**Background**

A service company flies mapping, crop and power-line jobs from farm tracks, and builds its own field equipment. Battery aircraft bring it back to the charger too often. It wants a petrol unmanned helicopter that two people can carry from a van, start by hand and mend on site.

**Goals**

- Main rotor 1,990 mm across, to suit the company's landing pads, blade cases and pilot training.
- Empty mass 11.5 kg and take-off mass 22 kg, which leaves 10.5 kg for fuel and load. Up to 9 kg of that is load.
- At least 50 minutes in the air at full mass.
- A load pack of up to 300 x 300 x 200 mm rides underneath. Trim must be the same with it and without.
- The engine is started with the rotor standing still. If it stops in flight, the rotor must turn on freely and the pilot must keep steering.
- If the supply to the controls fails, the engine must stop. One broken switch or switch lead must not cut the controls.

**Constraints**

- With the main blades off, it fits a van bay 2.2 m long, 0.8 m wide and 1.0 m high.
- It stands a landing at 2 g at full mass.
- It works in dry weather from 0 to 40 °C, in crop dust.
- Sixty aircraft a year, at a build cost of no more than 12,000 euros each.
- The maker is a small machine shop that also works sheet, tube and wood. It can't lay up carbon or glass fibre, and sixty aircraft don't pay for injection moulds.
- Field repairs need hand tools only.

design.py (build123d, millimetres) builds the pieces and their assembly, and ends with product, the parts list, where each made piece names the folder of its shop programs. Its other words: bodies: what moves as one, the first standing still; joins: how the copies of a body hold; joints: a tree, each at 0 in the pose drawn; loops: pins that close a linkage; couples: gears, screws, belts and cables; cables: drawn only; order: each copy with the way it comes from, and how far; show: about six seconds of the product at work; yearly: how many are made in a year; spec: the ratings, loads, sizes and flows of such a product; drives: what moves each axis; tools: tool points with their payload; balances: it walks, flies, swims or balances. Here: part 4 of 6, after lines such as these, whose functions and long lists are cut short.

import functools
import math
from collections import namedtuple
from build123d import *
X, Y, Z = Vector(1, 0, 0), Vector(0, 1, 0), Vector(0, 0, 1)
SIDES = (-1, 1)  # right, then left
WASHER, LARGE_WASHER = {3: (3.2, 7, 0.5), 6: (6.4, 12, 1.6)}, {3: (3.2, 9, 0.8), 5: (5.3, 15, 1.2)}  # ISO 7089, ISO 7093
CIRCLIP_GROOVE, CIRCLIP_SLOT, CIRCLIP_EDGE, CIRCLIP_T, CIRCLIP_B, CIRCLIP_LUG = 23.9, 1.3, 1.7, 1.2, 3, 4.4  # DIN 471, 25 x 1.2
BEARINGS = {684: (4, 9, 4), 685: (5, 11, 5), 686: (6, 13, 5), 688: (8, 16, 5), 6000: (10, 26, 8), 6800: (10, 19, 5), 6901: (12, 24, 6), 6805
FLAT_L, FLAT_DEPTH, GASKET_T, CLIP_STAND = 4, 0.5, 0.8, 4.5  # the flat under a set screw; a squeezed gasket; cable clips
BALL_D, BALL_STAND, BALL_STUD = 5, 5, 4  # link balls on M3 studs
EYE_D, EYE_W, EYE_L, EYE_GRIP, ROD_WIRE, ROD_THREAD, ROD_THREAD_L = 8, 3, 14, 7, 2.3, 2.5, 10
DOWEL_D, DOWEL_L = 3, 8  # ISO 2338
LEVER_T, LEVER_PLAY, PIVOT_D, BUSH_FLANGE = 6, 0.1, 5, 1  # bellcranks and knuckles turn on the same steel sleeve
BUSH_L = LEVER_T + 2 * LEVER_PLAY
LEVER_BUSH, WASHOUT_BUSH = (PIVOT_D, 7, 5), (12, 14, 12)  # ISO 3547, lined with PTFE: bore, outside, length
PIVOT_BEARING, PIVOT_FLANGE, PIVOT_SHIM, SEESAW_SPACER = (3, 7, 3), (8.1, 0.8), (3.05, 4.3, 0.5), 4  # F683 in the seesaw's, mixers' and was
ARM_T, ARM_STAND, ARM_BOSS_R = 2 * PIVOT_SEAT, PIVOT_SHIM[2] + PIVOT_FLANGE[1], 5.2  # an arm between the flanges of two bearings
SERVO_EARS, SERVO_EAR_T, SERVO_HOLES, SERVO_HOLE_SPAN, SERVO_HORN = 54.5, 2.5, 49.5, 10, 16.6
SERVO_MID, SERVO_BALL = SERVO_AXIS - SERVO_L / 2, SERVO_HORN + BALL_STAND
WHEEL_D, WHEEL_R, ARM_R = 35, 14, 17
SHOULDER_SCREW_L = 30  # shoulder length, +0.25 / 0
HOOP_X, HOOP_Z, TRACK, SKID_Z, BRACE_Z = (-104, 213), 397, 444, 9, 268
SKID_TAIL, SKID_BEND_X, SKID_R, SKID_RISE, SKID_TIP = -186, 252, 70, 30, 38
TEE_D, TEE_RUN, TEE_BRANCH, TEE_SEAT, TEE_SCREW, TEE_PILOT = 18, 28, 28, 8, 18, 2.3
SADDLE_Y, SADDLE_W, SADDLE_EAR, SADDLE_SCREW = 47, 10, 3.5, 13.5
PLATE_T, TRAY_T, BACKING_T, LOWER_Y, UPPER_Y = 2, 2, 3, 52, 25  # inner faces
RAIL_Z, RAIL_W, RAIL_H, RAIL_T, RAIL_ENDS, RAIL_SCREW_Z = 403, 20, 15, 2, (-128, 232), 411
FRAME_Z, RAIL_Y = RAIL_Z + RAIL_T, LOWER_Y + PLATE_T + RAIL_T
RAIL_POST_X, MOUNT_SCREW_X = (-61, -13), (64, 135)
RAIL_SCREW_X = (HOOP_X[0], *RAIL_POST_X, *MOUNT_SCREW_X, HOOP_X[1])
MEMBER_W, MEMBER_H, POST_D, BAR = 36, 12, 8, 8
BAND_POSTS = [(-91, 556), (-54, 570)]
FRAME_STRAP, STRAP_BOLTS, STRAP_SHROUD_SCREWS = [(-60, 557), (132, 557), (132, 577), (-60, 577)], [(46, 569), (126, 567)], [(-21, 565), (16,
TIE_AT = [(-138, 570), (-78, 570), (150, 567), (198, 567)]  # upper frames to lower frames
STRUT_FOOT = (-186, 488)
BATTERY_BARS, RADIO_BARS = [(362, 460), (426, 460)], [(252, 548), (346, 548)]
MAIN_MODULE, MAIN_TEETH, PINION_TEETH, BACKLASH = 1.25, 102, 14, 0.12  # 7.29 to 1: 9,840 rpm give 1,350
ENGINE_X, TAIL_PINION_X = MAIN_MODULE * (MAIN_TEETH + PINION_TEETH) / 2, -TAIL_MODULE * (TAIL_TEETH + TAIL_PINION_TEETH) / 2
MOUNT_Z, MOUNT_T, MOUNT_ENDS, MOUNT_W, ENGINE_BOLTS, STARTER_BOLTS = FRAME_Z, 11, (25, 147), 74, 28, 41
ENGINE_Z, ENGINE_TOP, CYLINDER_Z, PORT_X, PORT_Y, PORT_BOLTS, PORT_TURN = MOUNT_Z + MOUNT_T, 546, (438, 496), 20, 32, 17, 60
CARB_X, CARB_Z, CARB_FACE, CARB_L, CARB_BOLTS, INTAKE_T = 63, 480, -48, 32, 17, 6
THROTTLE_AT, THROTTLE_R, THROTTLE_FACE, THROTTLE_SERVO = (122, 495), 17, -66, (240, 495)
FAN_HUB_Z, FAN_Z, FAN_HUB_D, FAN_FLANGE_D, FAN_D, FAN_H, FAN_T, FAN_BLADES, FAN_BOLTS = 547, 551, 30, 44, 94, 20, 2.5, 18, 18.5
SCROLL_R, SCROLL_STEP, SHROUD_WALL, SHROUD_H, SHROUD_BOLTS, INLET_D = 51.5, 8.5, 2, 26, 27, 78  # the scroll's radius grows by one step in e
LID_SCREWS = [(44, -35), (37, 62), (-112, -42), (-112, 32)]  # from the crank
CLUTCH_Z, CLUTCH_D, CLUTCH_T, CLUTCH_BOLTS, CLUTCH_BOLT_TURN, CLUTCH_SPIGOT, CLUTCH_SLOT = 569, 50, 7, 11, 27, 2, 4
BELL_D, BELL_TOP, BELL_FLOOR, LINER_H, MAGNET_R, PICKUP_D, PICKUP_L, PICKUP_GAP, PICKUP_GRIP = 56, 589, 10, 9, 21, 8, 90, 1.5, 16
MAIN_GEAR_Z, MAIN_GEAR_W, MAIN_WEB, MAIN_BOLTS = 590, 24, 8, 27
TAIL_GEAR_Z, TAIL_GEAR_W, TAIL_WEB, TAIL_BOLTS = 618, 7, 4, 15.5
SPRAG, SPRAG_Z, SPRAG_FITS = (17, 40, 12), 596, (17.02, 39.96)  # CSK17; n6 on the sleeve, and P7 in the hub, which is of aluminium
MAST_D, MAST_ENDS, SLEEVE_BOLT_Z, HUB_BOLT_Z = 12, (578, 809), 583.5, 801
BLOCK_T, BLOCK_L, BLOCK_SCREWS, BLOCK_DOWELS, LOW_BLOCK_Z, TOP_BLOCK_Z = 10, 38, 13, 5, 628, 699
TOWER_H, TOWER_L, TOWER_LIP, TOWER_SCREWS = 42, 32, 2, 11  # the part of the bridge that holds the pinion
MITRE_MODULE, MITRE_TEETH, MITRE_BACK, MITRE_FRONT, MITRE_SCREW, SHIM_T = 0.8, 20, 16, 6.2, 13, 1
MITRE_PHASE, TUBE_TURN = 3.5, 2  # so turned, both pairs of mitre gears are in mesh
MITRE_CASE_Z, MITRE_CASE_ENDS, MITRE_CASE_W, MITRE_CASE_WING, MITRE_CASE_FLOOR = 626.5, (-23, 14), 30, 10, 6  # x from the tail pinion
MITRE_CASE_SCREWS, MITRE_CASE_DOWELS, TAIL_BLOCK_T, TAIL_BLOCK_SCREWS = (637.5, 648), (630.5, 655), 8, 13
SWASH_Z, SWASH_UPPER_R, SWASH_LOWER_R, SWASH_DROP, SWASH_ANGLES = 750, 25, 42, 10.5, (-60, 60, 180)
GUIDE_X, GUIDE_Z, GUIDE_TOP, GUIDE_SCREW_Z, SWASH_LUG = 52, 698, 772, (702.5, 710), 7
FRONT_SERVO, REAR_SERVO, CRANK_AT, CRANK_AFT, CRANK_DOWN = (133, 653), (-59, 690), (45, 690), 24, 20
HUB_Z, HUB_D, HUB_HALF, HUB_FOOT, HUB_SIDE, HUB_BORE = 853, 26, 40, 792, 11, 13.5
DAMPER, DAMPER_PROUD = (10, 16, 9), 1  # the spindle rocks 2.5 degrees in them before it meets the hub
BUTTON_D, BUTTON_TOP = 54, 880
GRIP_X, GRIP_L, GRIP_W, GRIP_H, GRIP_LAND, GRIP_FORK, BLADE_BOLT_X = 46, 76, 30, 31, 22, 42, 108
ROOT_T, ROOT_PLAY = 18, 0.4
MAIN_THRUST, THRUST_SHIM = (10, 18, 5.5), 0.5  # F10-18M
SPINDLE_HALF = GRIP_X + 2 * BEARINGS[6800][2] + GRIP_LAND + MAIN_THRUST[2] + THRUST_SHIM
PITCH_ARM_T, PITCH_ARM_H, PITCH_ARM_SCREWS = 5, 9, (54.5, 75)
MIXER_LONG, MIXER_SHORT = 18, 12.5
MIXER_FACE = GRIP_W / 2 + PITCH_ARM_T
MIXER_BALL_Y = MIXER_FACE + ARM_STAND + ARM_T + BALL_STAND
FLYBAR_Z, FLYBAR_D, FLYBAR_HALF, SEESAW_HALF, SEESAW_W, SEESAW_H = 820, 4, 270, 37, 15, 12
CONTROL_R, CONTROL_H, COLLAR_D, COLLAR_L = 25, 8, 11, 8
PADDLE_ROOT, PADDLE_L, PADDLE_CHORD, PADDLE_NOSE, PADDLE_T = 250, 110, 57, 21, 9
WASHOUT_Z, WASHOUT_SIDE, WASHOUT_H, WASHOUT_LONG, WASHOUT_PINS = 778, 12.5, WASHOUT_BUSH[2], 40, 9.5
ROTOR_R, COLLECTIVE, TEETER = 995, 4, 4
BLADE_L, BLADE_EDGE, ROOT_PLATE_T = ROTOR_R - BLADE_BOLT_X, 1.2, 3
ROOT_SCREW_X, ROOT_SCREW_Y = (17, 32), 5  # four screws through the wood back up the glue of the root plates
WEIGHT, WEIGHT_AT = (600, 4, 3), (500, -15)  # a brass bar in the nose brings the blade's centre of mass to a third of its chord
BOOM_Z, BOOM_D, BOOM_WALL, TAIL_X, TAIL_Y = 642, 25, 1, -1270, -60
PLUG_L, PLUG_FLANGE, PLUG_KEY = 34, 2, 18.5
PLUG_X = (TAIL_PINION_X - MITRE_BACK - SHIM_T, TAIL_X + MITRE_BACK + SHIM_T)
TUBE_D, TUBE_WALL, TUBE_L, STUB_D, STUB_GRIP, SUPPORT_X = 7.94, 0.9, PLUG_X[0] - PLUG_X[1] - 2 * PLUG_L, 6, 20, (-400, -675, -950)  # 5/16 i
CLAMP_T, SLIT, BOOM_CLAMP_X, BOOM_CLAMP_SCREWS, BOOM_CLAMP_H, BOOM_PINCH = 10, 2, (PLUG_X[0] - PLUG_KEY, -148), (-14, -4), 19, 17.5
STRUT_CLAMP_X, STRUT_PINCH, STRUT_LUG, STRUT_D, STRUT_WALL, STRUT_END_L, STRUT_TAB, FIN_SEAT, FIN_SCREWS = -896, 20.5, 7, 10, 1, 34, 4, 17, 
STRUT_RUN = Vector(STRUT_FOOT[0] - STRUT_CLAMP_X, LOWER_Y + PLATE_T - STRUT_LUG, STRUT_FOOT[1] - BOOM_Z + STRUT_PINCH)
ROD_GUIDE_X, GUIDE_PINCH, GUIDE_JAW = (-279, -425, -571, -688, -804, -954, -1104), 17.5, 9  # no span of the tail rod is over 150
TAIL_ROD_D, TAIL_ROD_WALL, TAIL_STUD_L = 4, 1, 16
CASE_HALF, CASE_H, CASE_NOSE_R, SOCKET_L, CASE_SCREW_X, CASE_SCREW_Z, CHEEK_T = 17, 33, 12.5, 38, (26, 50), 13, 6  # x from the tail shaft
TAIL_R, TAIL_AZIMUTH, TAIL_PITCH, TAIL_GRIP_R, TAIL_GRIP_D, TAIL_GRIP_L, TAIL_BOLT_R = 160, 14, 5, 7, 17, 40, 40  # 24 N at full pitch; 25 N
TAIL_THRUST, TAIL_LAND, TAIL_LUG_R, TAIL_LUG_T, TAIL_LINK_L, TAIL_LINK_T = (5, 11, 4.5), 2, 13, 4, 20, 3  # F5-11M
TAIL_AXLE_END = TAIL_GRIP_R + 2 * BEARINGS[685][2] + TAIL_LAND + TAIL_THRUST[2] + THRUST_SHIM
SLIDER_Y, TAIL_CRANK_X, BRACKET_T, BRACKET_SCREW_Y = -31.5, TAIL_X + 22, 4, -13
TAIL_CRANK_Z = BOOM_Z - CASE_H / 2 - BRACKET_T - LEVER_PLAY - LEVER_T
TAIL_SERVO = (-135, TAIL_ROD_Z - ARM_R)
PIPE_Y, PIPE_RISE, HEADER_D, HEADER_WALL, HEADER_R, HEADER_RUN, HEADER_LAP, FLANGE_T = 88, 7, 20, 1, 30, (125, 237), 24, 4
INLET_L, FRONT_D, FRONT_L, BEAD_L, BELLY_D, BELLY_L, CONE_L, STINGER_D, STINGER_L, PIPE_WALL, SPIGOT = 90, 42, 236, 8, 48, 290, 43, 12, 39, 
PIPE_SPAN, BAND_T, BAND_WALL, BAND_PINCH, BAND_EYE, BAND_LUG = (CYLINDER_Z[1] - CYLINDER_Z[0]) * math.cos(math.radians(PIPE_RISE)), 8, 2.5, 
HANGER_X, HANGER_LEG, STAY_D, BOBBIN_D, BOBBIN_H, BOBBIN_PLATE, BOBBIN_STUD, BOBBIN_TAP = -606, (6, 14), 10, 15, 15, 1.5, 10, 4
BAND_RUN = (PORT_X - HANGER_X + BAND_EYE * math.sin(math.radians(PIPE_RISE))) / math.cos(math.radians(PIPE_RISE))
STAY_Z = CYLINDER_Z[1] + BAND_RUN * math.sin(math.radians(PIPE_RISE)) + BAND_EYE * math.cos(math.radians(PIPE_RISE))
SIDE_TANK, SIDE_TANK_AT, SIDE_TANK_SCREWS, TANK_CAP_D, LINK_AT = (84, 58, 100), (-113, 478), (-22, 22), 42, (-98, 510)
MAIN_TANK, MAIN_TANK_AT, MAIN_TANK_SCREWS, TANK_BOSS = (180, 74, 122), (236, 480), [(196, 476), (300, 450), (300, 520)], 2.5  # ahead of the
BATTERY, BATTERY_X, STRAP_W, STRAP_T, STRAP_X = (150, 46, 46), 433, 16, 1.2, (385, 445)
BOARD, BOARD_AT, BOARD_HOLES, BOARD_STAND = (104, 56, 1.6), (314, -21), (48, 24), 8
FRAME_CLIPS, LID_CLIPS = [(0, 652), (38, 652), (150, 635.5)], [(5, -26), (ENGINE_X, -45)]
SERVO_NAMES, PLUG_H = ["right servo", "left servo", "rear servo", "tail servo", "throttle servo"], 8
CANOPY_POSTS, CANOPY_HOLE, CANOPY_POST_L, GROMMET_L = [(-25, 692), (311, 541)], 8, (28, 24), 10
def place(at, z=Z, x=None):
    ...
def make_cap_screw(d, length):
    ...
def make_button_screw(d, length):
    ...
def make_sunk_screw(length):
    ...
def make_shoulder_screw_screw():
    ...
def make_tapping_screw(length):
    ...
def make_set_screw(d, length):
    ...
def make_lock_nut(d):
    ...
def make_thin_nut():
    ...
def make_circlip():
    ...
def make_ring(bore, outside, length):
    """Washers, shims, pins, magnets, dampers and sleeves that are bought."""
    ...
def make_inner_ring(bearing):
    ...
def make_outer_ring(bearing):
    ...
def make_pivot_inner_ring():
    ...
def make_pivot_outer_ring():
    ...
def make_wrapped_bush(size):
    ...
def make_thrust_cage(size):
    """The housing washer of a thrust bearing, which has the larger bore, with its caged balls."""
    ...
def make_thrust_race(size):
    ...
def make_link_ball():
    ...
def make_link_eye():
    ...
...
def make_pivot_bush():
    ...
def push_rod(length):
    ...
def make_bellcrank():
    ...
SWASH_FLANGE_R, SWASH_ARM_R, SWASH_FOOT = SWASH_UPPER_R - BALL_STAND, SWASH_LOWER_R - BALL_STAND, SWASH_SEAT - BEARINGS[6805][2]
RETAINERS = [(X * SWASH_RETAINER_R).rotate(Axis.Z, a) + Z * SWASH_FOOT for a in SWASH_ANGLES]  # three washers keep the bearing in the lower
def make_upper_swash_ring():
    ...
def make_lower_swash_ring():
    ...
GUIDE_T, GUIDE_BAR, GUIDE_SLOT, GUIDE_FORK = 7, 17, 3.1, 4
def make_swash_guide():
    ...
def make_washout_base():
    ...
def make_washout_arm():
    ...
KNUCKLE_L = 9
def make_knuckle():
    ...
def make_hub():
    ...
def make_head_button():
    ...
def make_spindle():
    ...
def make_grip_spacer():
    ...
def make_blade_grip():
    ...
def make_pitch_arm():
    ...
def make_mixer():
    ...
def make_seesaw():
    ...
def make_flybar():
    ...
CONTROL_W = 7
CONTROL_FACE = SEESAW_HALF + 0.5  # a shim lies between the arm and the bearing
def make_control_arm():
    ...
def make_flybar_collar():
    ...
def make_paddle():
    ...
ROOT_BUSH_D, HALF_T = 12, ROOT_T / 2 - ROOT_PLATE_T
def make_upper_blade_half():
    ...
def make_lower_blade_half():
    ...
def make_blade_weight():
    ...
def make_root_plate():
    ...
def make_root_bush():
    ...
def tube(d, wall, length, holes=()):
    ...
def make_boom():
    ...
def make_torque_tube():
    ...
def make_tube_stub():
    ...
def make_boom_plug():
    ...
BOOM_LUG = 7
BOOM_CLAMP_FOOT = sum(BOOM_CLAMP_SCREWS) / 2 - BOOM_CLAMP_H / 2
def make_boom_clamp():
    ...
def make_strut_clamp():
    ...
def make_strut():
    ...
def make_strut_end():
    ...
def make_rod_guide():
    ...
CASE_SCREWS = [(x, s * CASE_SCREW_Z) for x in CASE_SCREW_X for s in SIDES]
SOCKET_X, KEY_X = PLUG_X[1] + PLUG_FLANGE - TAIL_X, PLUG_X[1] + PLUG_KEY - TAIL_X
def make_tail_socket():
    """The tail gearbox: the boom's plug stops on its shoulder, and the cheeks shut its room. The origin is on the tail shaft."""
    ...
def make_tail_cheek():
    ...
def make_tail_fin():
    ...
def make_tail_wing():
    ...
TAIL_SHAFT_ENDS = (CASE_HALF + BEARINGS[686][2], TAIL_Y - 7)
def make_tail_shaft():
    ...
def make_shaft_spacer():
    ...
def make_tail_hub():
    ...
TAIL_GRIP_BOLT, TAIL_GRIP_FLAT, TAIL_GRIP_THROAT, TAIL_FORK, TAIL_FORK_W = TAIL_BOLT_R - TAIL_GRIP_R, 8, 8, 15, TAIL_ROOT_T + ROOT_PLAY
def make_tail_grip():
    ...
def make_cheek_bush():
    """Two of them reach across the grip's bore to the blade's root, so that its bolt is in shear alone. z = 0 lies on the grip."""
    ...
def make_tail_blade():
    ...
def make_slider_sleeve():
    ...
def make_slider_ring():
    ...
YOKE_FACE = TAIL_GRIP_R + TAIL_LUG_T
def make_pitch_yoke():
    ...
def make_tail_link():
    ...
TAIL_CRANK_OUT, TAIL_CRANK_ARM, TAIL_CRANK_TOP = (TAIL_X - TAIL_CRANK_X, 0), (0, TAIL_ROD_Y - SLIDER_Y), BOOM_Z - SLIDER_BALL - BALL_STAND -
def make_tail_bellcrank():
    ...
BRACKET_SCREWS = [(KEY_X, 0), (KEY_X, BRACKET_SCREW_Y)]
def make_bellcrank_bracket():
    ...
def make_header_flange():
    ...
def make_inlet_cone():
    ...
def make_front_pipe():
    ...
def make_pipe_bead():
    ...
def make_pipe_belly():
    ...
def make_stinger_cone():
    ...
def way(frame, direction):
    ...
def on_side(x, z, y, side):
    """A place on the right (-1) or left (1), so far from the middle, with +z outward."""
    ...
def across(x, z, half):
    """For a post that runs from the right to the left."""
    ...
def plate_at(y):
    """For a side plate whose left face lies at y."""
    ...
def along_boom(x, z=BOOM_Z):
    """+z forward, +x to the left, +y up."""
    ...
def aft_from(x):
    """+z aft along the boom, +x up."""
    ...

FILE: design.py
def cycle(frame, axis=Z):
    """The two places of a piece that a rotor has twice."""
    return [frame * Location((0, 0, 0), axis, 180 * k) for k in range(2)]


FLIP, ALONG_X = Rot(180, 0, 0), Rot(0, 90, 0)
OUTER_Y, UPPER_OUT = LOWER_Y + PLATE_T, UPPER_Y + PLATE_T

SKIDS = [place(on_leg(s, 0), X.cross(leg_up(s)), X) for s in SIDES]
TEES = [place(on_leg(s, 0) + X * x, leg_out(s), leg_up(s).cross(leg_out(s))) for s in SIDES for x in HOOP_X]
TEES += [place(on_leg(s, BRACE_UP) + X * x, leg_out(s), (X * inward).cross(leg_out(s))) for s in SIDES for x, inward in zip(HOOP_X, (1, -1))]
SADDLES = [place((x, s * SADDLE_Y + SADDLE_W / 2, HOOP_Z), -Y, X) for x in HOOP_X for s in SIDES]

ENGINE, CARB = Pos(ENGINE_X, 0, ENGINE_Z), Pos(CARB_X, CARB_FACE, CARB_Z)
INTAKE = place((CARB_X, CARB_FACE - CARB_L, CARB_Z), -Y, X)
TAIL_PINION = Pos(TAIL_PINION_X, 0, TAIL_PINION_Z) * Rot(0, 0, -90)  # so turned, it is in mesh, and its mitre gear's set screw faces the grease hole
TUBE_TURNED, TAIL_TURNED = Pos(0, 0, BOOM_Z) * Rot(-TUBE_TURN, 0, 0) * Pos(0, 0, -BOOM_Z), Pos(TAIL_X, 0, BOOM_Z) * Rot(0, -TAIL_AZIMUTH, 0)
MITRES = [TAIL_PINION * Pos(0, 0, BOOM_Z - TAIL_PINION_Z), TUBE_TURNED * aft_from(TAIL_PINION_X), TUBE_TURNED * place((TAIL_X, 0, BOOM_Z), X, Z), TAIL_TURNED * place((0, 0, 0), Y, -X)]
MITRE_CASE = Pos(TAIL_PINION_X, 0, MITRE_CASE_Z)
PLUGS = [aft_from(PLUG_X[0]), place((PLUG_X[1], 0, BOOM_Z), X, Z)]
TUBE = TUBE_TURNED * aft_from(PLUG_X[0] - PLUG_L)
TAIL = Pos(TAIL_X, 0, BOOM_Z)

# Servos: front right, front left, rear, tail, throttle
SERVOS = [*(place((FRONT_SERVO[0], s * UPPER_OUT, FRONT_SERVO[1]), Y * s, -X) for s in SIDES), place((REAR_SERVO[0], UPPER_Y, REAR_SERVO[1]), -Y, X),
          place((TAIL_SERVO[0], -UPPER_Y, TAIL_SERVO[1]), Y, -X), place((THROTTLE_SERVO[0], -OUTER_Y, THROTTLE_SERVO[1]), -Y, X)]
HORNS = [place(s.position, way(s, Z), arm) for s, arm in zip(SERVOS, (Z, Z, X, Z, Z))]
BELLCRANKS = [place((CRANK_AT[0], s * (UPPER_OUT + BUSH_L / 2) + LEVER_T / 2, CRANK_AT[1]), -Y, X) for s in SIDES]
SWASH = Pos(0, 0, SWASH_Z)
WASHOUTS = cycle(Pos(0, 0, WASHOUT_Z))
ROTORS = cycle(Pos(0, 0, HUB_Z))
SEESAW = Pos(0, 0, FLYBAR_Z) * Rot(TEETER, 0, 0)
FLYBAR_ENDS = cycle(SEESAW)
SEESAW_LIFT = [s * MIXER_BALL_Y * math.sin(math.radians(TEETER)) / (MIXER_LONG + MIXER_SHORT) for s in SIDES]  # what the tilted flybar does to each mixer
GRIPS = [r * Rot(-COLLECTIVE - math.degrees(lift * MIXER_LONG / MIXER_BALL_Y), 0, 0) for r, lift in zip(ROTORS, SEESAW_LIFT)]
GRIP_BORES = [g * Pos(GRIP_X, 0, 0) * ALONG_X for g in GRIPS]
MIXER_PIVOTS = [g * place(Y * -MIXER_FACE, -Y, X) for g in GRIPS]
MIXERS = [p * Pos(0, 0, ARM_STAND) * Rot(0, 0, -math.degrees(lift)) for p, lift in zip(MIXER_PIVOTS, SEESAW_LIFT)]
ROOT_PLATES = [g * Pos(BLADE_BOLT_X, 0, 0) * side * Pos(0, 0, HALF_T) for g in GRIPS for side in (FLIP, Pos())]
KNUCKLES = [w * place((SWASH_UPPER_R, LEVER_T / 2, 0), -Y, -Z) for w in WASHOUTS]
TAIL_ROTOR = TAIL_TURNED * place(Y * TAIL_Y, X, Y)  # z along the blades, x along the shaft, y to the leading edge
TAIL_ARMS = cycle(TAIL_ROTOR, X)
TAIL_GRIPS = [a * Pos(0, 0, TAIL_GRIP_R) * Rot(0, 0, 180 - TAIL_PITCH) for a in TAIL_ARMS]
SLIDER = place((TAIL_X, SLIDER_Y, BOOM_Z), -Y, -Z)
TAIL_CRANK = Pos(TAIL_CRANK_X, SLIDER_Y, TAIL_CRANK_Z)

# Plain pivots: bellcranks, knuckles, tail bellcrank
BUSHES = [*(on_side(*CRANK_AT, UPPER_OUT, s) for s in SIDES), *(w * place((SWASH_UPPER_R, BUSH_L / 2, 0), -Y) for w in WASHOUTS), TAIL_CRANK * Pos(0, 0, LEVER_T + LEVER_PLAY) * FLIP]

# Pivots in ball bearings: two in each washout arm and mixer, and one in each cheek of the hub for the seesaw
ARM_PIVOTS, SEESAW_PIVOTS = [*(w * place(Y * WASHOUT_SIDE, Y) for w in WASHOUTS), *MIXER_PIVOTS], [f * place(X * (SEESAW_W / 2), X) for f in FLYBAR_ENDS]
ARM_MIDDLE = PIVOT_SHIM[2] + PIVOT_BEARING[2]
PIVOT_BEARINGS = [*(p * Pos(0, 0, ARM_MIDDLE) * side for p in ARM_PIVOTS for side in (FLIP, Pos())), *(p * Pos(0, 0, SEESAW_SPACER) for p in SEESAW_PIVOTS)]
PIVOT_SCREWS = [*(p * Pos(0, 0, 2 * ARM_MIDDLE) for p in ARM_PIVOTS), *(p * Pos(0, 0, SEESAW_SPACER + ARM_MIDDLE) for p in SEESAW_PIVOTS), *(p * Pos(0, 0, BUSH_L + BUSH_FLANGE) for p in BUSHES[2:])]

# A link ball: its body, and its place with the stud toward -z
Stud = namedtuple("Stud", "body at")


def stud(body, frame, face, out):
    return Stud(body, frame * place(Vector(face) + out * BALL_STAND, out))


def swash_stud(k):
    out = X.rotate(Axis.Z, SWASH_ANGLES[k])
    return stud("lower swash ring", SWASH, out * SWASH_ARM_R - Z * SWASH_DROP, out)


def crank_stud(k, x, y):
    return stud(f"bellcrank {k + 1}", BELLCRANKS[k], (x, y, LEVER_T * (1 - k)), Z * -SIDES[k])


HORN_STUDS = [stud(name, horn, (WHEEL_R if k < 2 else ARM_R, 0, SERVO_HORN), Z) for k, (name, horn) in enumerate(zip(SERVO_NAMES, HORNS))]
LINKS = {  # each rod's copy, and the two balls that its eyes snap onto
    **{f"Servo rod-{k + 1}": (HORN_STUDS[k], crank_stud(k, 0, -CRANK_DOWN)) for k in range(2)},
    **{f"Swash rod-{k + 1}": (crank_stud(k, -CRANK_AFT, 0) if k < 2 else HORN_STUDS[2], swash_stud(k)) for k in range(3)},
    **{f"Pitch rod-{k + 1}": (stud("upper swash ring", cycle(SWASH)[k], Y * -SWASH_FLANGE_R, -Y), stud(f"mixer {k + 1}", MIXERS[k], (MIXER_LONG, 0, ARM_T), Z)) for k in range(2)},
    **{f"Mixer rod-{k + 1}": (stud("seesaw", FLYBAR_ENDS[k], (-SEESAW_W / 2, -MIXER_BALL_Y, 0), -X), stud(f"mixer {k + 1}", MIXERS[k], (-MIXER_SHORT, 0, ARM_T), Z)) for k in range(2)},
    **{f"Flybar rod-{k + 1}": (stud(f"washout arm {k + 1}", WASHOUTS[k], (-WASHOUT_LONG, BUSH_L / 2, 0), -Y), stud("flybar", FLYBAR_ENDS[k], (-CONTROL_R, BALL_STAND, 0), -Y)) for k in range(2)},
    "Tail rod-1": (HORN_STUDS[3], stud("tail bellcrank", TAIL_CRANK, (*TAIL_CRANK_ARM, 0), -Z)),
    "Throttle rod-1": (HORN_STUDS[4], stud("throttle", CARB, SPINDLE_AT + Z * THROTTLE_R, -Y))}

RADIUS_STUDS = [stud("upper swash ring", f, X * SWASH_FLANGE_R, X) for f in cycle(SWASH)]
SLIDER_STUD = stud("tail bellcrank", TAIL_CRANK, (*TAIL_CRANK_OUT, TAIL_CRANK_TOP), Z)
STUDS = [*(end for ends in LINKS.values() for end in ends), *RADIUS_STUDS, SLIDER_STUD]


def eye_at(ball, toward):
    along, axis = (toward - ball.at.position).normalized(), way(ball.at, Z)
    return place(ball.at.position, axis - along * axis.dot(along), along)


EYES = [*(eye_at(a, b.at.position) for ends in LINKS.values() for a, b in (ends, ends[::-1])), *(eye_at(s, k.position + way(k, Z) * (LEVER_T / 2)) for s, k in zip(RADIUS_STUDS, KNUCKLES))]


def rod_length(name):
    a, b = LINKS[name + "-1"]
    return round((b.at.position - a.at.position).length) - 2 * (EYE_L - EYE_GRIP)


def rod_places(name):
    ends = [(a.at.position, b.at.position) for copy, (a, b) in LINKS.items() if copy.startswith(name)]
    return [place((a + b) / 2, b - a) * Pos(0, 0, -rod_length(name) / 2) for a, b in ends]


def make_servo_rod():
    return push_rod(rod_length("Servo rod"))


def make_swash_rod():
    return push_rod(rod_length("Swash rod"))


def make_pitch_rod():
    return push_rod(rod_length("Pitch rod"))


TAIL_ROD_L = rod_length("Tail rod") - TAIL_STUD_L
TAIL_ROD = rod_places("Tail rod")[0] * Pos(0, 0, TAIL_STUD_L / 2)
TAIL_ROD_HOLES = end_taps(TAIL_ROD_L, ROD_THREAD, TAIL_STUD_L / 2 + 1.5)


def make_tail_rod():
    return tube(TAIL_ROD_D, TAIL_ROD_WALL, TAIL_ROD_L, TAIL_ROD_HOLES)  # a tube, since wire this long would buckle


def make_throttle_rod():
    return push_rod(rod_length("Throttle rod"))


def make_threaded_rod(length):
    return Solid.make_cylinder(ROD_THREAD / 2, length, Plane.XY.offset(-length))


STRUT_HEADS = [Vector(STRUT_CLAMP_X, s * (STRUT_LUG + STRUT_TAB / 2), BOOM_Z - STRUT_PINCH) for s in SIDES]
STRUT_RUNS = [Vector(STRUT_RUN.X, s * STRUT_RUN.Y, STRUT_RUN.Z) for s in SIDES]


def strut_end_at(eye, along):
    """Turned about the strut so that its tab lies flat on the side of the frame or the clamp."""
    return place(eye, along, (Y * math.copysign(1, along.Y)).cross(along))


STRUT_ENDS = [end for head, run in zip(STRUT_HEADS, STRUT_RUNS) for end in (strut_end_at(head, run), strut_end_at(head + run, -run))]
HEADERS = [Pos(PORT_X, PORT_Y, z) * Rot(0, PIPE_RISE, 0) for z in CYLINDER_Z]
FLANGES = [place((PORT_X, PORT_Y, z), Y, PORT_WAY) for z in CYLINDER_Z]
PIPES = [h * place((-run, PIPE_Y - PORT_Y, 0), -X, Y) for h, run in zip(HEADERS, HEADER_RUN)]
BAND = HEADERS[1] * place((-BAND_RUN - BAND_T / 2, PIPE_Y - PORT_Y, 0), X, Y)
BOBBIN = place((HANGER_X, HANGER_LEG[1] + STAY_L, STAY_Z), Y)
BEAD_AT = INLET_L + FRONT_L

BATTERY_TRAY_Z, RADIO_TRAY_Z = BATTERY_BARS[0][1] + BAR / 2, RADIO_BARS[0][1] + BAR / 2
BATTERY_AT, RADIO_TOP = Vector(BATTERY_X, 0, BATTERY_TRAY_Z + TRAY_T), RADIO_TRAY_Z + TRAY_T
BOARD_Z = RADIO_TOP + BOARD_STAND
SIDE_TANK_PLACE, MAIN_TANK_PLACE = Pos(SIDE_TANK_AT[0], -OUTER_Y - SIDE_TANK[1] / 2, SIDE_TANK_AT[1]), Pos(MAIN_TANK_AT[0], MAIN_TANK_Y, MAIN_TANK_AT[1])
FILL_PLUG = place((-149, -85, 666), -X)
CLIPS = [*(on_side(x, z, UPPER_OUT, 1) for x, z in FRAME_CLIPS), *(Pos(x, y, ENGINE_TOP + SHROUD_H + TRAY_T) for x, y in LID_CLIPS)]
CANOPY_FOOT_Y = (UPPER_OUT, OUTER_Y)
CANOPY_FEET = [on_side(*at, y, s) for s in SIDES for at, y in zip(CANOPY_POSTS, CANOPY_FOOT_Y)]
CANOPY_SEATS = [p * Pos(0, 0, length) for p, length in zip(CANOPY_FEET, CANOPY_POST_L * 2)]

if __name__ == "__main__":
    cap, button, nut = make_cap_screw, make_button_screw, make_lock_nut
    hoop, skid, brace, tee, saddle, member, tray_bar = make_hoop(), make_skid(), make_brace(), make_tee(), make_saddle(), make_cross_member(), make_tray_bar()
    long_post, short_post, frame_spacer, backing = make_long_post(), make_short_post(), make_frame_spacer(), make_servo_backing()
    boom_clamp, plug, stub, rod_guide = make_boom_clamp(), make_boom_plug(), make_tube_stub(), make_rod_guide()
    crank, bush, washout_arm, knuckle, control_arm, collar, paddle = make_bellcrank(), make_pivot_bush(), make_washout_arm(), make_knuckle(), make_control_arm(), make_flybar_collar(), make_paddle()
    grip, grip_spacer, pitch_arm, mixer = make_blade_grip(), make_grip_spacer(), make_pitch_arm(), make_mixer()
    upper_half, lower_half, weight, root_plate, root_bush = make_upper_blade_half(), make_lower_blade_half(), make_blade_weight(), make_root_plate(), make_root_bush()
    servo_rod, swash_rod, pitch_rod, strut, strut_end, cheek = make_servo_rod(), make_swash_rod(), make_pitch_rod(), make_strut(), make_strut_end(), make_tail_cheek()
    tail_grip, tail_blade, cheek_bush, tail_link, flange = make_tail_grip(), make_tail_blade(), make_cheek_bush(), make_tail_link(), make_header_flange()
    inlet, front_pipe, bead, belly, stinger = make_inlet_cone(), make_front_pipe(), make_pipe_bead(), make_pipe_belly(), make_stinger_cone()

    def up(z):
        return Pos(0, 0, z)

    mast_bearings = [up(LOW_BLOCK_Z), up(TOP_BLOCK_Z + BLOCK_T - BEARINGS[6901][2])]
    thrust_at, tail_thrust_at = BEARINGS[6800][2] + GRIP_LAND, BEARINGS[685][2] + TAIL_LAND
    pinion_bearings = [Pos(ENGINE_X, 0, LOW_BLOCK_Z + z) for z in (TOWER_LIP, TOWER_H - BEARINGS[6000][2])]
    bearings_6800 = [g * up(z) for g in GRIP_BORES for z in (0, SPINDLE_HALF - GRIP_X - 5)]
    bearings_688 = [*(aft_from(x) for x in SUPPORT_X), SLIDER * up(-2.5)]
    bearings_686 = [Pos(TAIL_PINION_X, 0, MITRE_SPACER_Z - 5), Pos(TAIL_PINION_X, 0, TAIL_BLOCK_Z), *(p * up(z) for p in PLUGS for z in (0, PLUG_L - 5)),
                    *(on_side(TAIL_X, BOOM_Z, CASE_HALF, s) for s in SIDES), Pos(ENGINE_X, 0, CLUTCH_Z + CLUTCH_SPIGOT)]
    bearings_685 = [g * up(z) for g in TAIL_GRIPS for z in (0, TAIL_AXLE_END - TAIL_GRIP_R - 5)]
    bearings_684 = [f * place(Y * SEESAW_HALF, -Y) for f in FLYBAR_ENDS]
    case_screws = [(TAIL_X + x, BOOM_Z + z) for x, z in CASE_SCREWS]
    ties = [*((x, z, s) for s in SIDES for x, z in TIE_AT), *((x, z, -1) for x, z in MAIN_TANK_SCREWS)]
    collars = [f * place(Y * y, Y, X) for f in FLYBAR_ENDS for y in (CONTROL_FACE + CONTROL_W, PADDLE_ROOT - COLLAR_L)]

    assembly = Compound(children=[
        plate_at(UPPER_OUT) * make_left_upper_frame(),  # Left upper frame-1
        plate_at(-UPPER_Y) * make_right_upper_frame(),  # Right upper frame-1
        plate_at(OUTER_Y) * make_left_lower_frame(),  # Left lower frame-1
        plate_at(-LOWER_Y) * make_right_lower_frame(),  # Right lower frame-1
        Pos(0, -RAIL_Y, RAIL_Z) * make_right_rail(),  # Right rail-1
        Pos(0, RAIL_Y, RAIL_Z) * Rot(0, 0, 180) * make_left_rail(),  # Left rail-1
        *[across(x, z, UPPER_Y) * short_post for x, z in (*TIE_AT, CRANK_AT)],  # Short post
        *[across(x, z, LOWER_Y) * long_post for x, z in (*((x, RAIL_SCREW_Z) for x in RAIL_POST_X), *BAND_POSTS, STRUT_FOOT)],  # Long post
        *[on_side(*at, OUTER_Y, s) * button(3, 10) for at, s in zip(BAND_POSTS * 2, (1, 1, -1))],  # Post screw
        plate_at(-OUTER_Y) * make_frame_strap(),  # Frame strap-1
        *[on_side(x, z, OUTER_Y + TRAY_T, -1) * button(3, 10) for x, z in (BAND_POSTS[1], *STRAP_BOLTS)],  # Strap screw
        *[place((x, -LOWER_Y, z), Y, X) * nut(3) for x, z in STRAP_BOLTS],  # Strap nut
        *[on_side(x, z, OUTER_Y + TRAY_T, -1) * make_tapping_screw(13) for x, z in STRAP_SHROUD_SCREWS],  # Duct screw
        *[on_side(x, z, UPPER_OUT, s) * frame_spacer for x, z, s in ties],  # Frame spacer
        *[on_side(x, z, OUTER_Y, s) * cap(3, 35) for x, z, s in ties],  # Tie screw
        *[on_side(x, z, UPPER_OUT, s) * cap(3, 10) for s in SIDES for x, z in BLOCK_SCREW_AT],  # Block screw
        *[on_side(x, z, UPPER_OUT - DOWEL_L, 1) * make_ring(0, DOWEL_D, DOWEL_L) for x, z in DOWEL_AT],  # Block dowel
        *[on_side(x, RAIL_SCREW_Z, RAIL_Y, s) * cap(3, 12) for s in SIDES for x in RAIL_SCREW_X],  # Rail screw
        *[Pos(x, 0, FRAME_Z) * member for x in HOOP_X],  # Cross member
        up(FRAME_Z) * make_floor(),  # Floor-1
        *[Pos(x, y, RAIL_Z) * FLIP * button(3, 10) for x, y in FLOOR_SCREWS],  # Floor screw
        *[Pos(x, y, FRAME_Z + TRAY_T) * nut(3) for x, y in FLOOR_SCREWS],  # Floor nut
        *[Pos(x, 0, z) * tray_bar for x, z in BATTERY_BARS + RADIO_BARS],  # Tray bar
        *[on_side(x, z, OUTER_Y, s) * button(3, 10) for s in SIDES for x, z in BATTERY_BARS + RADIO_BARS],  # Bar screw
        up(BATTERY_TRAY_Z) * make_battery_tray(),  # Battery tray-1
        up(RADIO_TRAY_Z) * make_radio_tray(),  # Radio tray-1
        *[Pos(x, y, z + TRAY_T) * button(3, 8) for z, screws in ((BATTERY_TRAY_Z, BATTERY_TRAY_SCREWS), (RADIO_TRAY_Z, RADIO_TRAY_SCREWS)) for x, y in screws],  # Tray screw

        *[Pos(x, 0, HOOP_Z) * hoop for x in HOOP_X],  # Hoop
        *[p * skid for p in SKIDS],  # Skid
        *[place(on_leg(s, BRACE_UP) + X * (HOOP_X[0] + TEE_SEAT), X, leg_out(s)) * brace for s in SIDES],  # Brace
        *[p * tee for p in TEES],  # Tee
        *[p * Pos(0, y, TEE_D / 2) * make_tapping_screw(16) for p in TEES for y in (0, TEE_SCREW)],  # Tee screw
        *[p * end * make_skid_cap() for p in SKIDS for end in (place(X * SKID_TAIL, -X), place(SKID_KNEE + SKID_TOE * SKID_TIP, SKID_TOE))],  # Skid cap
        *[p * saddle for p in SADDLES],  # Saddle
        *[p * place((s * SADDLE_SCREW, SADDLE_TOP - SADDLE_EAR, SADDLE_W / 2), -Y) * cap(3, 14) for p in SADDLES for s in SIDES],  # Saddle screw

        Pos(ENGINE_X, 0, MOUNT_Z) * make_engine_mount(),  # Engine mount-1
        ENGINE * make_crankcase(),  # Crankcase-1
        ENGINE * make_cylinders(),  # Cylinders-1
        ENGINE * make_magneto(),  # Magneto-1
        ENGINE * make_crankshaft(),  # Crankshaft-1
        *[Pos(ENGINE_X + a * ENGINE_BOLTS, b * ENGINE_BOLTS, MOUNT_Z) * FLIP * cap(5, 20) for a in SIDES for b in SIDES],  # Engine bolt
        Pos(ENGINE_X, 0, MOUNT_Z) * make_starter(),  # Starter-1
        *[Pos(ENGINE_X + s * STARTER_BOLTS, 0, MOUNT_Z - 4) * FLIP * cap(4, 12) for s in SIDES],  # Starter screw
        CARB * place((0, 0, 0), Y, X) * make_gasket(16, CARB_BOLTS),  # Intake gasket-1
        CARB * make_carburettor(),  # Carburettor-1
        CARB * make_throttle_lever(),  # Throttle lever-1
        INTAKE * make_intake_flange(),  # Intake flange-1
        INTAKE * up(3) * make_trumpet(),  # Trumpet-1
        *[INTAKE * Pos(s * CARB_BOLTS, 0, INTAKE_T) * cap(4, 45) for s in SIDES],  # Carburettor screw
        Pos(ENGINE_X, 0, ENGINE_TOP) * make_shroud(),  # Shroud-1
        *[Pos(p + Vector(ENGINE_X, 0, ENGINE_TOP + SHROUD_WALL)) * button(3, 8) for p in SHROUD_SCREWS],  # Shroud screw
        up(RAIL_Z) * make_cowl(),  # Cowl-1
        *[place(p - X * SHROUD_WALL, -X) * make_tapping_screw(9.5) for p in COWL_SCREW_AT],  # Cowl screw
        Pos(ENGINE_X, 0, ENGINE_TOP + SHROUD_H) * make_shroud_lid(),  # Shroud lid-1
        *[Pos(ENGINE_X + x, y, ENGINE_TOP + SHROUD_H + TRAY_T) * make_tapping_screw(9.5) for x, y in LID_SCREWS],  # Lid screw
        Pos(ENGINE_X, 0, FAN_HUB_Z) * make_fan_hub(),  # Fan hub-1
        Pos(ENGINE_X, 0, FAN_Z) * make_fan(),  # Fan-1
        *[Pos(p + Vector(ENGINE_X, 0, FAN_Z + FAN_T)) * button(3, 6) for p in FAN_SCREWS],  # Fan screw
        Pos(ENGINE_X, 0, CLUTCH_Z) * make_clutch(),  # Clutch-1
        *[Pos(p + Vector(ENGINE_X, 0, CLUTCH_Z + CLUTCH_T)) * button(4, 12) for p in CLUTCH_SCREWS],  # Clutch screw
        Pos(ENGINE_X, 0, CLUTCH_Z) * make_clutch_bell(),  # Clutch bell-1
        Pos(ENGINE_X, 0, CLUTCH_Z) * make_clutch_liner(),  # Clutch liner-1
        *[Pos(ENGINE_X, s * MAGNET_R, BELL_TOP - 2) * make_ring(0, 4, 2) for s in SIDES],  # Magnet
        Pos(ENGINE_X, 0, BELL_TOP) * Rot(0, 0, 180 / PINION_TEETH) * make_pinion(),  # Pinion-1
        Pos(ENGINE_X, 0, LOW_BLOCK_Z + TOWER_LIP + BEARINGS[6000][2]) * make_pinion_spacer(),  # Pinion spacer-1
        Pos(ENGINE_X, 0, BELL_TOP + PINION_L) * make_ring(*LARGE_WASHER[5]),  # Pinion washer-1
        Pos(ENGINE_X, 0, BELL_TOP + PINION_L + LARGE_WASHER[5][2]) * cap(5, 10),  # Pinion screw-1
        Pos(ENGINE_X + MAGNET_R, 0, BELL_TOP + PICKUP_GAP) * make_speed_pickup(),  # Speed pickup-1
        Pos(ENGINE_X + MAGNET_R, 0, LOW_BLOCK_Z + TOWER_H) * make_thin_nut(),  # Pickup nut-1

        up(LOW_BLOCK_Z) * make_bridge(),  # Bridge-1
        up(TOP_BLOCK_Z) * make_mast_block(),  # Mast block-1
        up(MAST_ENDS[0]) * make_mast(),  # Mast-1
        up(TOP_BLOCK_Z + BLOCK_T) * make_mast_collar(),  # Mast collar-1
        *[place((s * (MAST_D / 2 + 5), 0, TOP_BLOCK_Z + BLOCK_T + 5), X * s) * make_set_screw(4, 5) for s in SIDES],  # Collar screw
        up(MAST_ENDS[0]) * make_gear_sleeve(),  # Gear sleeve-1
        up(SPRAG_Z) * make_ring(*SPRAG),  # Sprag bearing-1
        up(MAIN_GEAR_Z) * make_gear_hub(),  # Gear hub-1
        up(MAIN_GEAR_Z) * make_main_gear(),  # Main gear-1
        up(TAIL_GEAR_Z) * make_tail_gear(),  # Tail gear-1
        *[Pos(p + Z * MAIN_GEAR_Z) * FLIP * button(3, 12) for p in MAIN_GEAR_SCREWS],  # Main gear screw
        *[Pos(p + Z * TAIL_GEAR_Z) * FLIP * button(3, 8) for p in TAIL_GEAR_SCREWS],  # Tail gear screw
        on_side(0, SLEEVE_BOLT_Z, SPRAG[0] / 2, -1) * cap(4, 25),  # Sleeve bolt-1
        on_side(0, HUB_BOLT_Z, HUB_SIDE, -1) * cap(4, 30),  # Hub bolt-1
        *[on_side(0, z, y, 1) * nut(4) for z, y in ((SLEEVE_BOLT_Z, SPRAG[0] / 2), (HUB_BOLT_Z, HUB_SIDE))],  # Mast nut
        MITRE_CASE * make_mitre_case(),  # Mitre case-1
        MITRE_CASE * place(GREASE_AT, X) * button(4, 5),  # Grease plug-1
        Pos(TAIL_PINION_X, 0, TAIL_BLOCK_Z) * make_tail_pinion_block(),  # Tail pinion block-1
        *[Pos(TAIL_PINION_X, s * TAIL_BLOCK_SCREWS, TAIL_BLOCK_Z + TAIL_BLOCK_T) * cap(3, 14) for s in SIDES],  # Mitre case screw
        Pos(TAIL_PINION_X, 0, MITRE_SPACER_Z) * make_mitre_spacer(),  # Mitre spacer-1
        TAIL_PINION * make_tail_pinion(),  # Tail pinion-1
        *[p * make_mitre_gear() for p in MITRES],  # Mitre gear
        *[p * place((0, STUB_D / 2 - FLAT_DEPTH + 4, MITRE_SCREW), Y) * make_set_screw(3, 4) for p in MITRES],  # Mitre screw
        *[p * up(MITRE_BACK) * make_ring(STUB_D + 0.05, 8, SHIM_T) for p in MITRES],  # Mitre shim

        *[p * make_inner_ring(6901) for p in mast_bearings],  # Inner ring 6901
        *[p * make_outer_ring(6901) for p in mast_bearings],  # Outer ring 6901
        *[p * make_inner_ring(6000) for p in pinion_bearings],  # Inner ring 6000
        *[p * make_outer_ring(6000) for p in pinion_bearings],  # Outer ring 6000
        *[p * make_inner_ring(6800) for p in bearings_6800],  # Inner ring 6800
        *[p * make_outer_ring(6800) for p in bearings_6800],  # Outer ring 6800
        *[p * make_inner_ring(688) for p in bearings_688],  # Inner ring 688
        *[p * make_outer_ring(688) for p in bearings_688],  # Outer ring 688
        *[p * make_inner_ring(686) for p in bearings_686],  # Inner ring 686
        *[p * make_outer_ring(686) for p in bearings_686],  # Outer ring 686
        *[p * make_inner_ring(685) for p in bearings_685],  # Inner ring 685
        *[p * make_outer_ring(685) for p in bearings_685],  # Outer ring 685
        *[p * make_inner_ring(684) for p in bearings_684],  # Inner ring 684
        *[p * make_outer_ring(684) for p in bearings_684],  # Outer ring 684
        *[p * make_pivot_inner_ring() for p in PIVOT_BEARINGS],  # Inner ring F683
        *[p * make_pivot_outer_ring() for p in PIVOT_BEARINGS],  # Outer ring F683
        *[p * up(PIVOT_BEARING[2]) * make_ring(*PIVOT_SHIM) for p in PIVOT_BEARINGS],  # Pivot shim
        *[p * make_ring(*PIVOT_SHIM[:2], SEESAW_SPACER) for p in SEESAW_PIVOTS],  # Seesaw spacer
        SWASH * up(SWASH_FOOT) * make_inner_ring(6805),  # Inner ring 6805-1
        SWASH * up(SWASH_FOOT) * make_outer_ring(6805),  # Outer ring 6805-1

        *[p * make_servo() for p in SERVOS],  # Servo
        *[p * make_servo_wheel() for p in HORNS[:2]],  # Servo wheel
        *[p * make_servo_arm() for p in HORNS[2:]],  # Servo arm
        *[p * Pos(x, y, -PLATE_T) * FLIP * button(3, 10) for p in SERVOS for x, y in SERVO_SCREWS],  # Servo screw
        *[p * Pos(SERVO_MID + s * SERVO_HOLES / 2, 0, SERVO_EAR_T) * backing for p in SERVOS for s in SIDES],  # Servo backing
        *[p * crank for p in BELLCRANKS],  # Bellcrank
        *[p * bush for p in BUSHES],  # Pivot bush
        *[p * up((BUSH_L - LEVER_BUSH[2]) / 2) * make_wrapped_bush(LEVER_BUSH) for p in BUSHES],  # Lever bush
        *[p * up(BUSH_L + BUSH_FLANGE) * button(3, 16) for p in BUSHES[:2]],  # Bellcrank screw
        *[p * button(3, 12) for p in PIVOT_SCREWS],  # Pivot screw
        *[s.at * make_link_ball() for s in STUDS],  # Link ball
        *[p * make_link_eye() for p in EYES],  # Link eye
        *[p * servo_rod for p in rod_places("Servo rod")],  # Servo rod
        *[p * swash_rod for p in rod_places("Swash rod")],  # Swash rod
        *[p * pitch_rod for p in rod_places("Pitch rod")],  # Pitch rod
        *[p * FLIP * make_threaded_rod(rod_length("Mixer rod")) for p in rod_places("Mixer rod")],  # Mixer rod
        *[p * FLIP * make_threaded_rod(rod_length("Flybar rod")) for p in rod_places("Flybar rod")],  # Flybar rod
        TAIL_ROD * make_tail_rod(),  # Tail rod-1
        *[TAIL_ROD * up(z + TAIL_STUD_L / 2) * make_threaded_rod(TAIL_STUD_L) for z in (0, TAIL_ROD_L)],  # Tail rod stud
        *[p * make_throttle_rod() for p in rod_places("Throttle rod")],  # Throttle rod

        SWASH * make_swash_ball(),  # Swash ball-1
        SWASH * make_swash_race(),  # Swash race-1
        SWASH * make_upper_swash_ring(),  # Upper swash ring-1
        SWASH * make_lower_swash_ring(),  # Lower swash ring-1
        SWASH * place(X * (SWASH_ARM_R - SWASH_LUG), X) * make_ring(0, 3, 28),  # Swash pin-1
        SWASH * up(SWASH_FOOT - CIRCLIP_SLOT) * make_circlip(),  # Swash circlip-1
        *[SWASH * place(p, -Z) * make_ring(*LARGE_WASHER[3]) for p in RETAINERS],  # Retaining washer
        *[SWASH * place(p, -Z) * up(LARGE_WASHER[3][2]) * button(3, 5) for p in RETAINERS],  # Retaining screw

        along_boom(GUIDE_X - GUIDE_T / 2, GUIDE_Z) * make_swash_guide(),  # Swash guide-1
        up(WASHOUT_Z) * make_washout_base(),  # Washout base-1
        up(WASHOUT_Z - WASHOUT_H / 2) * make_wrapped_bush(WASHOUT_BUSH),  # Washout bush-1
        *[w * place(Y * (WASHOUT_SIDE + ARM_STAND + ARM_T), -Y, X) * washout_arm for w in WASHOUTS],  # Washout arm
        *[p * knuckle for p in KNUCKLES],  # Knuckle
        *[p * place((KNUCKLE_L - 5, 0, LEVER_T / 2), -X) * make_threaded_rod(17) for p in KNUCKLES],  # Knuckle stud
        *[Pos(s * WASHOUT_PINS, 0, HUB_FOOT - 23) * make_ring(0, 2, 30) for s in SIDES],  # Washout pin

        up(HUB_Z) * make_hub(),  # Hub-1
        up(HUB_Z + HUB_D / 2) * make_head_button(),  # Head button-1
        up(BUTTON_TOP - 4) * cap(4, 16),  # Button screw-1
        Pos(-SPINDLE_HALF, 0, HUB_Z) * ALONG_X * make_spindle(),  # Spindle-1
        *[r * ALONG_X * up(HUB_HALF + DAMPER_PROUD - DAMPER[2]) * make_ring(*DAMPER) for r in ROTORS],  # Damper
        *[r * ALONG_X * up(HUB_HALF + DAMPER_PROUD) * grip_spacer for r in ROTORS],  # Grip spacer
        *[g * grip for g in GRIP_BORES],  # Blade grip
        *[g * up(thrust_at) * make_thrust_cage(MAIN_THRUST) for g in GRIP_BORES],  # Thrust cage
        *[g * up(thrust_at + MAIN_THRUST[2] - 1.5) * make_thrust_race(MAIN_THRUST) for g in GRIP_BORES],  # Thrust race
        *[g * up(thrust_at + MAIN_THRUST[2]) * make_ring(10.05, 12.8, THRUST_SHIM) for g in GRIP_BORES],  # Thrust shim
        *[r * ALONG_X * up(SPINDLE_HALF) * make_ring(*WASHER[6]) for r in ROTORS],  # Spindle washer
        *[r * ALONG_X * up(SPINDLE_HALF + WASHER[6][2]) * cap(6, 14) for r in ROTORS],  # Spindle screw
        *[g * place(Y * (-GRIP_W / 2), -Y, X) * pitch_arm for g in GRIPS],  # Pitch arm
        *[g * place((x, -MIXER_FACE, 0), -Y) * button(3, 10) for g in GRIPS for x in PITCH_ARM_SCREWS],  # Pitch arm screw
        *[p * mixer for p in MIXERS],  # Mixer
        *[g * Pos(BLADE_BOLT_X, 0, 0) * upper_half for g in GRIPS],  # Upper blade half
        *[g * Pos(BLADE_BOLT_X, 0, 0) * lower_half for g in GRIPS],  # Lower blade half
        *[g * Pos(BLADE_BOLT_X + WEIGHT_AT[0], WEIGHT_AT[1], 0) * weight for g in GRIPS],  # Blade weight
        *[p * root_plate for p in ROOT_PLATES],  # Root plate
        *[p * Pos(x, ROOT_SCREW_Y, ROOT_PLATE_T) * make_sunk_screw(ROOT_T) for p in ROOT_PLATES for x in ROOT_SCREW_X],  # Root screw
        *[g * Pos(BLADE_BOLT_X, 0, 0.1 - ROOT_T / 2) * root_bush for g in GRIPS],  # Root bush
        *[g * Pos(BLADE_BOLT_X, 0, GRIP_H / 2 - SHOULDER_SCREW_L) * make_shoulder_screw_screw() for g in GRIPS],  # Blade bolt
        *[g * Pos(BLADE_BOLT_X, 0, -GRIP_H / 2) * FLIP * make_ring(*WASHER[6]) for g in GRIPS],  # Blade washer
        *[g * Pos(BLADE_BOLT_X, 0, -GRIP_H / 2 - WASHER[6][2]) * FLIP * nut(6) for g in GRIPS],  # Blade nut
        SEESAW * make_seesaw(),  # Seesaw-1
        SEESAW * place(Y * -FLYBAR_HALF, Y) * make_flybar(),  # Flybar-1
        *[f * place(Y * SEESAW_HALF, Y) * make_ring(FLYBAR_D + 0.05, 5.5, CONTROL_FACE - SEESAW_HALF) for f in FLYBAR_ENDS],  # Flybar shim
        *[f * control_arm for f in FLYBAR_ENDS],  # Control arm
        *[f * place((FLYBAR_D / 2 + 4, CONTROL_FACE + CONTROL_W / 2, 0), X) * make_set_screw(3, 4) for f in FLYBAR_ENDS],  # Control arm screw
        *[p * collar for p in collars],  # Flybar collar
        *[p * place((FLYBAR_D / 2 + 4, 0, COLLAR_L / 2), X) * make_set_screw(3, 4) for p in collars],  # Flybar collar screw
        *[f * Pos(0, PADDLE_ROOT, 0) * Rot(0, 0, 90) * paddle for f in FLYBAR_ENDS],  # Paddle

        *[along_boom(x - CLAMP_T / 2) * boom_clamp for x in BOOM_CLAMP_X],  # Boom clamp
        *[on_side(x, BOOM_Z + BOOM_PINCH, BOOM_LUG, -1) * cap(3, 14) for x in BOOM_CLAMP_X],  # Boom clamp screw
        aft_from(PLUG_X[0] - PLUG_FLANGE) * make_boom(),  # Boom-1
        *[p * plug for p in PLUGS],  # Boom plug
        Pos(BOOM_CLAMP_X[0], 0, BOOM_Z + BOOM_CLAMP_FOOT) * FLIP * button(3, 12),  # Boom key screw-1
        TUBE * make_torque_tube(),  # Torque tube-1
        *[TUBE_TURNED * p * up(PLUG_L + STUB_GRIP) * Rot(0, 180, 0) * stub for p in PLUGS],  # Tube stub
        *[TUBE_TURNED * p * place((-4, 0, PLUG_L + STUB_GRIP / 2), X) * make_ring(0, 2, 8) for p in PLUGS],  # Stub pin
        *[aft_from(x) * make_tube_support() for x in SUPPORT_X],  # Tube support
        *[along_boom(x) * rod_guide for x in ROD_GUIDE_X],  # Rod guide
        *[on_side(x, BOOM_Z - GUIDE_PINCH, GUIDE_JAW, 1) * make_tapping_screw(19) for x in ROD_GUIDE_X],  # Guide screw
        along_boom(STRUT_CLAMP_X - CLAMP_T / 2) * make_strut_clamp(),  # Strut clamp-1
        Pos(STRUT_CLAMP_X, 0, BOOM_Z + FIN_SEAT) * make_tail_wing(),  # Tail wing-1
        *[Pos(STRUT_CLAMP_X, s * FIN_SCREWS, BOOM_Z + FIN_SEAT + TRAY_T) * button(3, 6) for s in SIDES],  # Wing screw
        *[p * up(STRUT_END_L) * strut for p in STRUT_ENDS[::2]],  # Strut
        *[p * strut_end for p in STRUT_ENDS],  # Strut end
        *[on_side(*STRUT_FOOT, OUTER_Y + STRUT_TAB, s) * cap(3, 14) for s in SIDES],  # Strut screw
        on_side(STRUT_CLAMP_X, BOOM_Z - STRUT_PINCH, STRUT_LUG + STRUT_TAB, -1) * cap(3, 30),  # Strut bolt-1
        on_side(STRUT_CLAMP_X, BOOM_Z - STRUT_PINCH, STRUT_LUG + STRUT_TAB, 1) * nut(3),  # Strut nut-1

        TAIL * make_tail_socket(),  # Tail socket-1
        *[on_side(TAIL_X, BOOM_Z, CASE_HALF + CHEEK_T, s) * FLIP * cheek for s in SIDES],  # Tail cheek
        *[on_side(x, z, CASE_HALF + CHEEK_T, -1) * button(3, 12) for x, z in case_screws],  # Cheek screw
        place((TAIL_X, CASE_HALF + CHEEK_T + TRAY_T, BOOM_Z), -Y, X) * make_tail_fin(),  # Tail fin-1
        *[on_side(x, z, CASE_HALF + CHEEK_T + TRAY_T, 1) * cap(3, 14) for x, z in case_screws],  # Fin screw
        TAIL * Pos(KEY_X, 0, CASE_H / 2) * button(3, 10),  # Socket key screw-1
        TAIL * up(-CASE_H / 2 - BRACKET_T) * make_bellcrank_bracket(),  # Bellcrank bracket-1
        *[TAIL * Pos(*BRACKET_SCREWS[0], -CASE_H / 2 - BRACKET_T) * FLIP * cap(3, 14)],  # Bracket key screw
        *[TAIL * Pos(*BRACKET_SCREWS[1], -CASE_H / 2 - BRACKET_T) * FLIP * cap(3, 10)],  # Bracket screw
        TAIL_CRANK * make_tail_bellcrank(),  # Tail bellcrank-1
        TAIL_TURNED * place(Y * TAIL_SHAFT_ENDS[0], -Y, X) * make_tail_shaft(),  # Tail shaft-1
        across(TAIL_X, BOOM_Z, CASE_HALF) * make_shaft_spacer(),  # Shaft spacer-1
        SLIDER * make_slider_sleeve(),  # Slider sleeve-1
        SLIDER * make_slider_ring(),  # Slider ring-1
        TAIL_ROTOR * place(X * TAIL_LINK_L, -X, Z) * make_pitch_yoke(),  # Pitch yoke-1
        TAIL_ROTOR * make_tail_hub(),  # Tail hub-1
        TAIL_ROTOR * place(Y * (STUB_D / 2 - FLAT_DEPTH + 5), Y) * make_set_screw(4, 5),  # Tail hub screw-1
        *[g * tail_grip for g in TAIL_GRIPS],  # Tail grip
        *[g * up(tail_thrust_at) * make_thrust_cage(TAIL_THRUST) for g in TAIL_GRIPS],  # Tail thrust cage
        *[g * up(tail_thrust_at + TAIL_THRUST[2] - 1.5) * make_thrust_race(TAIL_THRUST) for g in TAIL_GRIPS],  # Tail thrust race
        *[g * up(tail_thrust_at + TAIL_THRUST[2]) * make_ring(5.05, 6.8, THRUST_SHIM) for g in TAIL_GRIPS],  # Tail thrust shim
        *[a * up(TAIL_AXLE_END) * make_ring(*WASHER[3]) for a in TAIL_ARMS],  # Tail grip washer
        *[a * up(TAIL_AXLE_END + WASHER[3][2]) * cap(3, 8) for a in TAIL_ARMS],  # Tail grip screw
        *[a * Pos(0, TAIL_LUG_R, YOKE_FACE + 0.1) * tail_link for a in TAIL_ARMS],  # Tail link
        *[a * Pos(x, TAIL_LUG_R, YOKE_FACE) * make_link_pin() for a in TAIL_ARMS for x in (0, TAIL_LINK_L)],  # Link pin
        *[g * place(Z * TAIL_GRIP_BOLT, -X, Z) * tail_blade for g in TAIL_GRIPS],  # Tail blade
        *[g * place((s * TAIL_GRIP_FLAT, 0, TAIL_GRIP_BOLT), X * s) * cheek_bush for g in TAIL_GRIPS for s in SIDES],  # Cheek bush
